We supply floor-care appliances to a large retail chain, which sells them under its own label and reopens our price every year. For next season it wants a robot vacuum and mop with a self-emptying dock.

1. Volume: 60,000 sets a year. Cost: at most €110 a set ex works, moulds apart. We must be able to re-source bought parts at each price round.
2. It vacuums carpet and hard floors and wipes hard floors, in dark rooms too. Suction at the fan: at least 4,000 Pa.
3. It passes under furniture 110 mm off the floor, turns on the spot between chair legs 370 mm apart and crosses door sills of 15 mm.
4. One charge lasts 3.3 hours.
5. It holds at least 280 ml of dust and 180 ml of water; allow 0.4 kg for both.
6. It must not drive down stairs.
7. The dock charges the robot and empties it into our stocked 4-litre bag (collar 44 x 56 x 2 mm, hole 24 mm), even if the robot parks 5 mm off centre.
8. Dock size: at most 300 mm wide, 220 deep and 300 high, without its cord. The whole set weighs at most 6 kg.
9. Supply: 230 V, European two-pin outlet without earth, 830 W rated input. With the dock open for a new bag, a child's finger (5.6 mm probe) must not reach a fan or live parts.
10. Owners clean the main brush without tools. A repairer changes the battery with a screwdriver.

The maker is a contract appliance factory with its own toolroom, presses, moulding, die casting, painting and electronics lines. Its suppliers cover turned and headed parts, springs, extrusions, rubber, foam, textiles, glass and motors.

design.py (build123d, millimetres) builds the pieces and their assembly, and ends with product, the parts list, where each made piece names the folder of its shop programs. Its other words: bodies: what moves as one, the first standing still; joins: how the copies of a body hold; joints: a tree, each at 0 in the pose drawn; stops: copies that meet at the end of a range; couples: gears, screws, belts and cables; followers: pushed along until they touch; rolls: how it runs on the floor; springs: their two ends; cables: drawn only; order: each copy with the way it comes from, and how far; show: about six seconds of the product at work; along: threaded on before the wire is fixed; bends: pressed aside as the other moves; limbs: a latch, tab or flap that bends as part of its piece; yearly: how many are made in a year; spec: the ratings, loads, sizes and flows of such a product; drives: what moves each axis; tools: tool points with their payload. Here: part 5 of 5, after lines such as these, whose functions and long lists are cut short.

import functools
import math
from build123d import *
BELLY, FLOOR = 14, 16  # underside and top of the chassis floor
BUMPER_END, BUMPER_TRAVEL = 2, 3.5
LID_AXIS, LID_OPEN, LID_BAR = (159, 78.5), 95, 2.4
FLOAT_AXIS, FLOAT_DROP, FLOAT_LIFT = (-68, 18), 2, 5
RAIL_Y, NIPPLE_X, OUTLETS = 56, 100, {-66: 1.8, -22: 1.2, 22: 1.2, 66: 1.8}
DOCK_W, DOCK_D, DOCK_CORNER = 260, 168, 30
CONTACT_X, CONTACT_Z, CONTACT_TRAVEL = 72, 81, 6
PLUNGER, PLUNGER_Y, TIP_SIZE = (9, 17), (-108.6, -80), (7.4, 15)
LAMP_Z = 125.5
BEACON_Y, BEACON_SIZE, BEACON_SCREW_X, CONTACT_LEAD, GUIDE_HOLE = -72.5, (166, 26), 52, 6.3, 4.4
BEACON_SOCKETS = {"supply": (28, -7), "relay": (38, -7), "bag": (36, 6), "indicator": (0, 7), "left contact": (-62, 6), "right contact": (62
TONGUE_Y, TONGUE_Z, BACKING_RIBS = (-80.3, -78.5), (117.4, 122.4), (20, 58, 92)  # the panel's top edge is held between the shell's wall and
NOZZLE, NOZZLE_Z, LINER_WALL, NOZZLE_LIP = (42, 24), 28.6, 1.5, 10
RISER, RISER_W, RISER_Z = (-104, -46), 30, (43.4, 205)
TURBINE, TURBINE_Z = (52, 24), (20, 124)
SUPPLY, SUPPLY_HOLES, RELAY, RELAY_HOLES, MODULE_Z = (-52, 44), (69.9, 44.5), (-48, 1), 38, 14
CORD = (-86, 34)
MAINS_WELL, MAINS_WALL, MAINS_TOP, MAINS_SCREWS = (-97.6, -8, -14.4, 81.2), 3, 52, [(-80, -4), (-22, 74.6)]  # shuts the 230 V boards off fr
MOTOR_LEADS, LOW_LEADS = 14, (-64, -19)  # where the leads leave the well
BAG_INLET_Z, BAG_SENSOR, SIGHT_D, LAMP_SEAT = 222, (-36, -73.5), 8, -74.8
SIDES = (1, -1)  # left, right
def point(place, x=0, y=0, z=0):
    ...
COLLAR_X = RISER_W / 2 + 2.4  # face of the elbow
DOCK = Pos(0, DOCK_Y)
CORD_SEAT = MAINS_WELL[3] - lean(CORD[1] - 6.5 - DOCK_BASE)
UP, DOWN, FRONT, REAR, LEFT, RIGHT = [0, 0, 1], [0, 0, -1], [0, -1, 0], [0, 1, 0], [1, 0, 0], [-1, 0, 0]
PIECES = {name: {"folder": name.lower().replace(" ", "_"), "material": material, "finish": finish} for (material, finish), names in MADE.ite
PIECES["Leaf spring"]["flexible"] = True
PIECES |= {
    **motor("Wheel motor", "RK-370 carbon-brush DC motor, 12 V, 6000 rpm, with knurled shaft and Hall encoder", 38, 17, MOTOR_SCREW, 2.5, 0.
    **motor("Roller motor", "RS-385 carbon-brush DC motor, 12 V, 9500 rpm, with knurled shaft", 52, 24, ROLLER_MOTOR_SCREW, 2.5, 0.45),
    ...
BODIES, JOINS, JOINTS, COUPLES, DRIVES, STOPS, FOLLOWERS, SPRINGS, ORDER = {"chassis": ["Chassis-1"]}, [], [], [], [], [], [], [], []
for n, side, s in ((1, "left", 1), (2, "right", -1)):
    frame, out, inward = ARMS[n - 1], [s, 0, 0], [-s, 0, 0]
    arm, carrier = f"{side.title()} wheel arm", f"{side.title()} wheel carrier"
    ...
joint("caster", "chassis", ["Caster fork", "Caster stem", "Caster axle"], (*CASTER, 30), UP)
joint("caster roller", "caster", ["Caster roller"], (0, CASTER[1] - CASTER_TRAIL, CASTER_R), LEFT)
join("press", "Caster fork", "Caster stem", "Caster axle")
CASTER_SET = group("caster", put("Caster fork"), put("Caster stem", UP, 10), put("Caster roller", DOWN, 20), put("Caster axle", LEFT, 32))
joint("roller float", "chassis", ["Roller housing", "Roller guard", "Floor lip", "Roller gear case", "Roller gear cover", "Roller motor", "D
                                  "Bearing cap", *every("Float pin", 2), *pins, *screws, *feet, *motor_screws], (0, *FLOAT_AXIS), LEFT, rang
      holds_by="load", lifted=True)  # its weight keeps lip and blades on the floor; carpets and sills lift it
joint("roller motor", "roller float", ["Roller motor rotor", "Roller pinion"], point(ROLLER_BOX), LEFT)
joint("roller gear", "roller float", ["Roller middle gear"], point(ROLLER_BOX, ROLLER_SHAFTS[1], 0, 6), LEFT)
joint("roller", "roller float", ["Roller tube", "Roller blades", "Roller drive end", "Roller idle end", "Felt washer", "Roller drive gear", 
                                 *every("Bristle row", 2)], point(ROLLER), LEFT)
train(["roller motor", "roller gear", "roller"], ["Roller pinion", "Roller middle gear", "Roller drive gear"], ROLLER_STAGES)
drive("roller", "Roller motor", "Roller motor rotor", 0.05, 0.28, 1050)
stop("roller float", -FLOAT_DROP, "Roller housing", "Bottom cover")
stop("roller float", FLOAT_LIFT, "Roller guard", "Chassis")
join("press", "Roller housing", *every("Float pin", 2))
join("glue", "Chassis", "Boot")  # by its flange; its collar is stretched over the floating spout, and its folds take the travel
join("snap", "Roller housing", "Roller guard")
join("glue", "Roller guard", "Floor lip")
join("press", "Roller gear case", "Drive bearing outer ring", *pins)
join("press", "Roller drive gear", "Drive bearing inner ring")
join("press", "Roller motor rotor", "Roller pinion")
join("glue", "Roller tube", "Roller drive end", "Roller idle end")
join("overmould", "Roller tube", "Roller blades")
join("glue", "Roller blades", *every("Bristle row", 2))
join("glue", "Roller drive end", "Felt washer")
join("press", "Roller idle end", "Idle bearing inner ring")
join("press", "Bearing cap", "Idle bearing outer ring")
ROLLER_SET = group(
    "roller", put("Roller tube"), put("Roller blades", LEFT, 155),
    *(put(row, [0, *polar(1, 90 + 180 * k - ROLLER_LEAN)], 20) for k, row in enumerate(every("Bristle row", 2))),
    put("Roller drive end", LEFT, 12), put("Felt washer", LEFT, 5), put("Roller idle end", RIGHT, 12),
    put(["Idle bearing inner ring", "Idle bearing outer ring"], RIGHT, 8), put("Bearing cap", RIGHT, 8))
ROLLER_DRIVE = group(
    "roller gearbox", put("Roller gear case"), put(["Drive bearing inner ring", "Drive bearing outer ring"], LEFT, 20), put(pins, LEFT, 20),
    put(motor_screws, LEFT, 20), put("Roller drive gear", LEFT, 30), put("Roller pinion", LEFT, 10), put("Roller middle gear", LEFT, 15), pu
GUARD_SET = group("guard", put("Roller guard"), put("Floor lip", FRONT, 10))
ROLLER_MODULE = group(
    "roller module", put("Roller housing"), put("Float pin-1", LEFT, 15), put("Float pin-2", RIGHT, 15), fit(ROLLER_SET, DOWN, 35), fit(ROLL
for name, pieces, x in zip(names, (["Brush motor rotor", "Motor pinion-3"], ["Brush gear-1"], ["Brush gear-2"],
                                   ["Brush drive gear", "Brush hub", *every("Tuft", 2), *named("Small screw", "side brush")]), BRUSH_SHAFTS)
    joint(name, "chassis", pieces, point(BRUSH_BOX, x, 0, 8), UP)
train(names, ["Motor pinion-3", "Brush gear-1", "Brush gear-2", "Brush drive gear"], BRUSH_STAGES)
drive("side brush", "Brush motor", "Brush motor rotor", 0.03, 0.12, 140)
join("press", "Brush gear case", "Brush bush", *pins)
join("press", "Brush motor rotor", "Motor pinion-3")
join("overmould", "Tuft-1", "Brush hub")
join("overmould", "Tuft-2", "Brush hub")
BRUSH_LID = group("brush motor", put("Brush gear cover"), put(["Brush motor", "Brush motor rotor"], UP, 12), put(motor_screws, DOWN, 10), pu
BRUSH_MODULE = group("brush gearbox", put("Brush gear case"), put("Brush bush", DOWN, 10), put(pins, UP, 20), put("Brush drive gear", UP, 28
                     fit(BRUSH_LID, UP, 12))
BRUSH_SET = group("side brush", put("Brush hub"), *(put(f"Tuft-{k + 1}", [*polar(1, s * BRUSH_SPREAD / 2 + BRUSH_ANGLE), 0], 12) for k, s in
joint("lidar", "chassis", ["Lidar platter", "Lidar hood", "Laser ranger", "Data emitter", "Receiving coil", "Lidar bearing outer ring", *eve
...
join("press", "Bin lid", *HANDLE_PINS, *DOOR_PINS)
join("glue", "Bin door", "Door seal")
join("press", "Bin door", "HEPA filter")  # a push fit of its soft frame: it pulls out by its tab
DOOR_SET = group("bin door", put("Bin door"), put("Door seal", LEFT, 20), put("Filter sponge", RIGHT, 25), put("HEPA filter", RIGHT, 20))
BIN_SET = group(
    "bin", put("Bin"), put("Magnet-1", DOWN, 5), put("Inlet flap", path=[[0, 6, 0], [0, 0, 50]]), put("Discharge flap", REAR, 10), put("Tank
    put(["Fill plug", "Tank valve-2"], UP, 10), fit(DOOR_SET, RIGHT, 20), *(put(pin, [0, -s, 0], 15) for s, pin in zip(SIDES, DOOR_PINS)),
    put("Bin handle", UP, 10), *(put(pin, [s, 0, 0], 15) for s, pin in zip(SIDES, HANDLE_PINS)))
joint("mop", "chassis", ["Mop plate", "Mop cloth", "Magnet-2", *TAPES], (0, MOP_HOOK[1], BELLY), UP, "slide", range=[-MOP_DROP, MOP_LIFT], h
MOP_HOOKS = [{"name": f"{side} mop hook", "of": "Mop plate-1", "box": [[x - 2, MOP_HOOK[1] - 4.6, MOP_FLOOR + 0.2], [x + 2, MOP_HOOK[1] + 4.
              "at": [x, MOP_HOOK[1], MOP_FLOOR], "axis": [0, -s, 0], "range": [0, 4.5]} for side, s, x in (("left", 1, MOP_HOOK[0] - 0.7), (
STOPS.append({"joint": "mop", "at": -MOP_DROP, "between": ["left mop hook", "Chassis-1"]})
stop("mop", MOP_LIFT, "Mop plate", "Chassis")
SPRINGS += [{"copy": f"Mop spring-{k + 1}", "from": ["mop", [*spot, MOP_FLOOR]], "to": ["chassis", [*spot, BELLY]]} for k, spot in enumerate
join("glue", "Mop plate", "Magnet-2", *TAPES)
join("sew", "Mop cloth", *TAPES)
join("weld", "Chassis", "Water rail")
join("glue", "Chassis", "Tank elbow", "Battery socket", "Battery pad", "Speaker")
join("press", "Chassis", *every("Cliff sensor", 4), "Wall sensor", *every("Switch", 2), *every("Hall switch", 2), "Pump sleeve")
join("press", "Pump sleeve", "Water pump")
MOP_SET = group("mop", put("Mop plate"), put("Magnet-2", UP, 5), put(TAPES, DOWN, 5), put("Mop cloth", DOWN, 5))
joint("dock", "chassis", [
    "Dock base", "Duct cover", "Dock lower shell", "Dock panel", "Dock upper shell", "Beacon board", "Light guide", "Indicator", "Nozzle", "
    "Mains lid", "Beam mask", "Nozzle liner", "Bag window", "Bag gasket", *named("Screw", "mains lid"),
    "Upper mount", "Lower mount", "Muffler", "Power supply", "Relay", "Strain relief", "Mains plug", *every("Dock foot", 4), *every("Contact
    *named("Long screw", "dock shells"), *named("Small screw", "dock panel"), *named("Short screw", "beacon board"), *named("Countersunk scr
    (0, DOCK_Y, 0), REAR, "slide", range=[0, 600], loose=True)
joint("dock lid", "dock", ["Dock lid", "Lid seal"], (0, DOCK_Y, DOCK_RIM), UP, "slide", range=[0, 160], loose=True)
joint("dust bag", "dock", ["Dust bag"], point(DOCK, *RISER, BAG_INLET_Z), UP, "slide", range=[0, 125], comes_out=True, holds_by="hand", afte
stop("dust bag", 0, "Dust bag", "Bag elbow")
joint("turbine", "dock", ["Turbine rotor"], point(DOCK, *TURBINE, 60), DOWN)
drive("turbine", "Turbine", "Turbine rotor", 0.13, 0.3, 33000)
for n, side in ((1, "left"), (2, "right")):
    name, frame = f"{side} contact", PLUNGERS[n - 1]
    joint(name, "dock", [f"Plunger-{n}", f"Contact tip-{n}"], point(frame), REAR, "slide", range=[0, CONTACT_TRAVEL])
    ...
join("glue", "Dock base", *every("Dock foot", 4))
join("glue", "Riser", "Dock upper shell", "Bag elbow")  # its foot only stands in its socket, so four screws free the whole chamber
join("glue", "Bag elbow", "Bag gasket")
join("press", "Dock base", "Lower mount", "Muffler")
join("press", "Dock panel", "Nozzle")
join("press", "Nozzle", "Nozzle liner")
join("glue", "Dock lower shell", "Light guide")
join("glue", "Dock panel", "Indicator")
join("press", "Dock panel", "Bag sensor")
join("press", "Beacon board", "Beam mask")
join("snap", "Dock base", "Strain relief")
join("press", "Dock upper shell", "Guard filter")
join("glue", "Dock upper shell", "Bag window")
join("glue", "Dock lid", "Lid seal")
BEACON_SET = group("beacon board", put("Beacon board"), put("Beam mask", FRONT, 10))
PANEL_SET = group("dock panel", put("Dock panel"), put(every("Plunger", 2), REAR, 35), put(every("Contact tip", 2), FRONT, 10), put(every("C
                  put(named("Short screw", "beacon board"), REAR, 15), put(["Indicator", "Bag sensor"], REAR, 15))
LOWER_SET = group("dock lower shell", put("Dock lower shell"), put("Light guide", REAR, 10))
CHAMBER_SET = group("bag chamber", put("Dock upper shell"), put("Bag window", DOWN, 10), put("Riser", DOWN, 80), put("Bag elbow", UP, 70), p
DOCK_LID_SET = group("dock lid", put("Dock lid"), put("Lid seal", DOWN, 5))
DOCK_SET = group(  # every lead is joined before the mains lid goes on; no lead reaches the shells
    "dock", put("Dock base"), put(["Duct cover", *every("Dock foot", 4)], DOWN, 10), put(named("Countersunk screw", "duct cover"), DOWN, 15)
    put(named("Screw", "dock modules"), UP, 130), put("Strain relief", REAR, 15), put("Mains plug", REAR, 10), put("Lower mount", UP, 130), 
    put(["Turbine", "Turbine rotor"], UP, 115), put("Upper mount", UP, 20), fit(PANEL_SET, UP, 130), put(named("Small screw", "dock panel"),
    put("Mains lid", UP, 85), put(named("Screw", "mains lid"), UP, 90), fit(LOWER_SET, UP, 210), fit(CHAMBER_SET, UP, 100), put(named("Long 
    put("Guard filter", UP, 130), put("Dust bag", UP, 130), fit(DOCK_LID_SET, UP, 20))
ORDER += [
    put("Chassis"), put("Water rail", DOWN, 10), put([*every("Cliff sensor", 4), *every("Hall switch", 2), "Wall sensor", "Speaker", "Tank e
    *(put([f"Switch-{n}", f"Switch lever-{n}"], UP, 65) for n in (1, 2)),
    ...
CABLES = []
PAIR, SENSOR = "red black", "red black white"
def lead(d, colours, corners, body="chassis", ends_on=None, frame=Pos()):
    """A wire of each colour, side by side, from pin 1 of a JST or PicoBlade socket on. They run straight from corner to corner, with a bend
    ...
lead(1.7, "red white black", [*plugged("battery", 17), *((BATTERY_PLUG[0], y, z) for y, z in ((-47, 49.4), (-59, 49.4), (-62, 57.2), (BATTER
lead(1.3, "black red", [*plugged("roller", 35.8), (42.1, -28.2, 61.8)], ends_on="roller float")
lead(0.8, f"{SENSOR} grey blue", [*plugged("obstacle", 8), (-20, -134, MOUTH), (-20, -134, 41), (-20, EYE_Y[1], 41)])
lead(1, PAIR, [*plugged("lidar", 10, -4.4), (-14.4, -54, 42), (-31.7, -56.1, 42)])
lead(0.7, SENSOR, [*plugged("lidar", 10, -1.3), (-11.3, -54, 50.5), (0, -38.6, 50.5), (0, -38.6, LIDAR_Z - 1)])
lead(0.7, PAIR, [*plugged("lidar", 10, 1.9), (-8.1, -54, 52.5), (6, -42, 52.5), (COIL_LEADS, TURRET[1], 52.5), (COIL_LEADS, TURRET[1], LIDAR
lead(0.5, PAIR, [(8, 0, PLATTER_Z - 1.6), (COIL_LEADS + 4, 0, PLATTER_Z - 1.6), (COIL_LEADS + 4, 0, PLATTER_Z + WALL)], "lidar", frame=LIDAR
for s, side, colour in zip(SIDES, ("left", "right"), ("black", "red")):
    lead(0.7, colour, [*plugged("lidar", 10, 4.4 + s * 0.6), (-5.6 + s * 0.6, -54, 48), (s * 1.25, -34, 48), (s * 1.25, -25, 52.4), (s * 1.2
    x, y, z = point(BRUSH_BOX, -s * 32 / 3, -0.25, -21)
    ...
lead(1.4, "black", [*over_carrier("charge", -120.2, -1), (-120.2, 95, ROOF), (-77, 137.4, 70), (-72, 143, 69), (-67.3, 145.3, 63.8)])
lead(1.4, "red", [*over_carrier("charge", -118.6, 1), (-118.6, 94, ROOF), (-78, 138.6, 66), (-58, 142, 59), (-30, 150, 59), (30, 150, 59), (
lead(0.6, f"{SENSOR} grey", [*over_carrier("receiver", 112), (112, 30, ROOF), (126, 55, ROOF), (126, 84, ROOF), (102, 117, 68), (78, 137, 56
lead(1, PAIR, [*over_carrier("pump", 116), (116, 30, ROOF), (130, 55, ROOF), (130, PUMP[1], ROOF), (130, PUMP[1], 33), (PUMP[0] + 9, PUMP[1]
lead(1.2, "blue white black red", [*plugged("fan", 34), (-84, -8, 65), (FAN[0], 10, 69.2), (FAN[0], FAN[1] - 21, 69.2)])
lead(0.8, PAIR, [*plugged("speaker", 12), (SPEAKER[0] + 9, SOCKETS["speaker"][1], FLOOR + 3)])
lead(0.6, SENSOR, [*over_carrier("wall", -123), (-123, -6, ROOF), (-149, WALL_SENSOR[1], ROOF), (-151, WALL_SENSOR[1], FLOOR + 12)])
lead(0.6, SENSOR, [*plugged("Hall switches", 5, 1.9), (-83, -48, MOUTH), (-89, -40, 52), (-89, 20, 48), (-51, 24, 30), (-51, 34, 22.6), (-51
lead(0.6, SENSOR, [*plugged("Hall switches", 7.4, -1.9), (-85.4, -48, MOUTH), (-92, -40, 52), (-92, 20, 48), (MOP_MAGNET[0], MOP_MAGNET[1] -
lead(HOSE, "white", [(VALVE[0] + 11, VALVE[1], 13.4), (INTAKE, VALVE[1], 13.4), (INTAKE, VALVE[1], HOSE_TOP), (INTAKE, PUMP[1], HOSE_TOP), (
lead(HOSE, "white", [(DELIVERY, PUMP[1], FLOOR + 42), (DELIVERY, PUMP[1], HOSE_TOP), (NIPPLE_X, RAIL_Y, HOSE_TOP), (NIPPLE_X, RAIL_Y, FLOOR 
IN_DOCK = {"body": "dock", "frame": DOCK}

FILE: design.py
CORD_END, PLUGS_Y = CORD_SEAT - 8.4, BEACON_Y + 7.6
LOW_SOCKETS = {"relay": 1.5, "indicator": 1.8}  # lower than the others by so much


def beacon_plug(socket, out):
    x, up = BEACON_SOCKETS[socket]
    return [(-x, PLUGS_Y - LOW_SOCKETS.get(socket, 0), CONTACT_Z + up), (-x, PLUGS_Y + out, CONTACT_Z + up)]


lead(6, "white", [(CORD[0], CORD_END, CORD[1]), (CORD[0], DOCK_D / 2 + 34, CORD[1]), (CORD[0] + 32, DOCK_D / 2 + 34, 18.25)], **IN_DOCK)
lead(2, "brown", [(CORD[0] - 1.2, CORD_END, CORD[1]), (CORD[0] - 1.2, 64, CORD[1]), (-91, 52, 36), (-91, 14, 42), (-37, 6, 42), (-37, 6, 26)], **IN_DOCK)
lead(2, "blue", [(CORD[0] + 1.2, CORD_END, CORD[1]), (CORD[0] + 1.2, 42, CORD[1]), (CORD[0] + 1.2, 42, 25)], **IN_DOCK)
lead(2, "brown", [(-37, 1, 26), (-37, 1, 46), (-85, 34, 46), (-85, 34, 25)], **IN_DOCK)
for colour, start, s in (("brown", (-37, -4, 26), -1), ("blue", (-85, 38, 25), 1)):
    y, z = MOTOR_LEADS + s * 1.05, MAINS_TOP - 1.1
    lead(2, colour, [start, (*start[:2], z), (-20, y, z), (-1.4, y, z), (-1.4, y, 83), (TURBINE[0] - math.sqrt(38**2 - (TURBINE[1] - y) ** 2), y, 83)], **IN_DOCK)
RELAY_LEADS, SUPPLY_LEADS, NOTCH_Z = *LOW_LEADS, MAINS_TOP - 0.8
lead(1.4, PAIR, [*beacon_plug("supply", 14), *((SUPPLY_LEADS, y, z) for y, z in ((-26, NOTCH_Z), (-6, NOTCH_Z), (6, 40), (44, 40), (44, 25)))], **IN_DOCK)
lead(1, PAIR, [*beacon_plug("relay", 12), *((RELAY_LEADS, y, z) for y, z in ((-42, 62), (-26, NOTCH_Z), (-5, NOTCH_Z), (-5, MODULE_Z + 1.6)))], **IN_DOCK)
lead(0.7, SENSOR, [*beacon_plug("bag", 8), (BAG_SENSOR[0], PLUGS_Y + 8, LAMP_Z), (BAG_SENSOR[0], TONGUE_Y[1] + 10, LAMP_Z)], **IN_DOCK)
for s, side, colour in zip(SIDES, ("left", "right"), PAIR.split()):
    lead(1, colour, [(s * 1.25, y, z) for _, y, z in (*beacon_plug("indicator", 9), (0, PLUGS_Y + 9, LAMP_Z), (0, LAMP_SEAT + 5, LAMP_Z))], **IN_DOCK)
    x, z = s * CONTACT_X, CONTACT_Z + CONTACT_LEAD
    lead(1.2, colour, [*beacon_plug(f"{side} contact", 9), (x, PLUGS_Y + 9, z), (x, PLUNGER_Y[1] - 6, z), (x, PLUNGER_Y[0] + 9, z - 1.4), (x, PLUNGER_Y[0], z - 1.4)], ends_on=f"{side} contact", **IN_DOCK)


def working(roll, seconds):
    return {"roll": roll, "dock": roll, "side brush": 360 * seconds, "roller": 540 * seconds, "lidar": 480 * seconds, "fan": 900 * seconds}


product = {
    "name": "Lidar robot vacuum and mop with self-emptying dock",
    "yearly": 60000,
    "pieces": PIECES,
    "bodies": BODIES,
    "joins": JOINS,
    "joints": JOINTS,
    "stops": STOPS,
    "couples": COUPLES,
    "followers": FOLLOWERS,
    "springs": SPRINGS,
    "limbs": [*KEYS, LATCH, *MOP_HOOKS],
    "bends": [["Leaf spring-1", "Bumper-1"], ["Boot-1", "Roller housing-1"]],
    "drives": DRIVES,
    "tools": [{"on": "Bin-1", "at": [30, 76, 40], "payload_kg": 0.4}],
    "rolls": {"along": FRONT, "wheels": [["left wheel", "Tyre-1"], ["right wheel", "Tyre-2"], ["caster roller", "Caster roller-1"]]},
    "cables": CABLES,
    "order": ORDER,
    "show": [
        {"move": working(360, 2.5), "seconds": 2.5},
        {"move": {"bumper": BUMPER_TRAVEL, "roller float": FLOAT_LIFT}, "seconds": 0.3},
        {"move": {"bumper": 0, "roller float": 0}, "seconds": 0.3},
        {"move": working(0, 5), "seconds": 2.5},
        {"move": {"turbine": 1440, "lid": LID_OPEN}, "seconds": 0.8},
        {"move": {"lid": 0}, "seconds": 0.6},
    ],
    "spec": {"grams": 5400, "volts": 230, "watts": 830, "run_hours": 3.3, "flows": [
        {"of": "water", "bar": 0.1, "in": [NIPPLE_X, RAIL_Y, FLOOR + 7], "out": [min(OUTLETS), RAIL_Y, BELLY - 3], "bore": 1},
        {"of": "air", "bar": 0.2, "in": point(DOCK, 0, 1 - DOCK_D / 2, NOZZLE_Z), "out": point(DOCK, RISER[0] + COLLAR_X - 1, RISER[1], BAG_INLET_Z), "bore": 16}]},
}
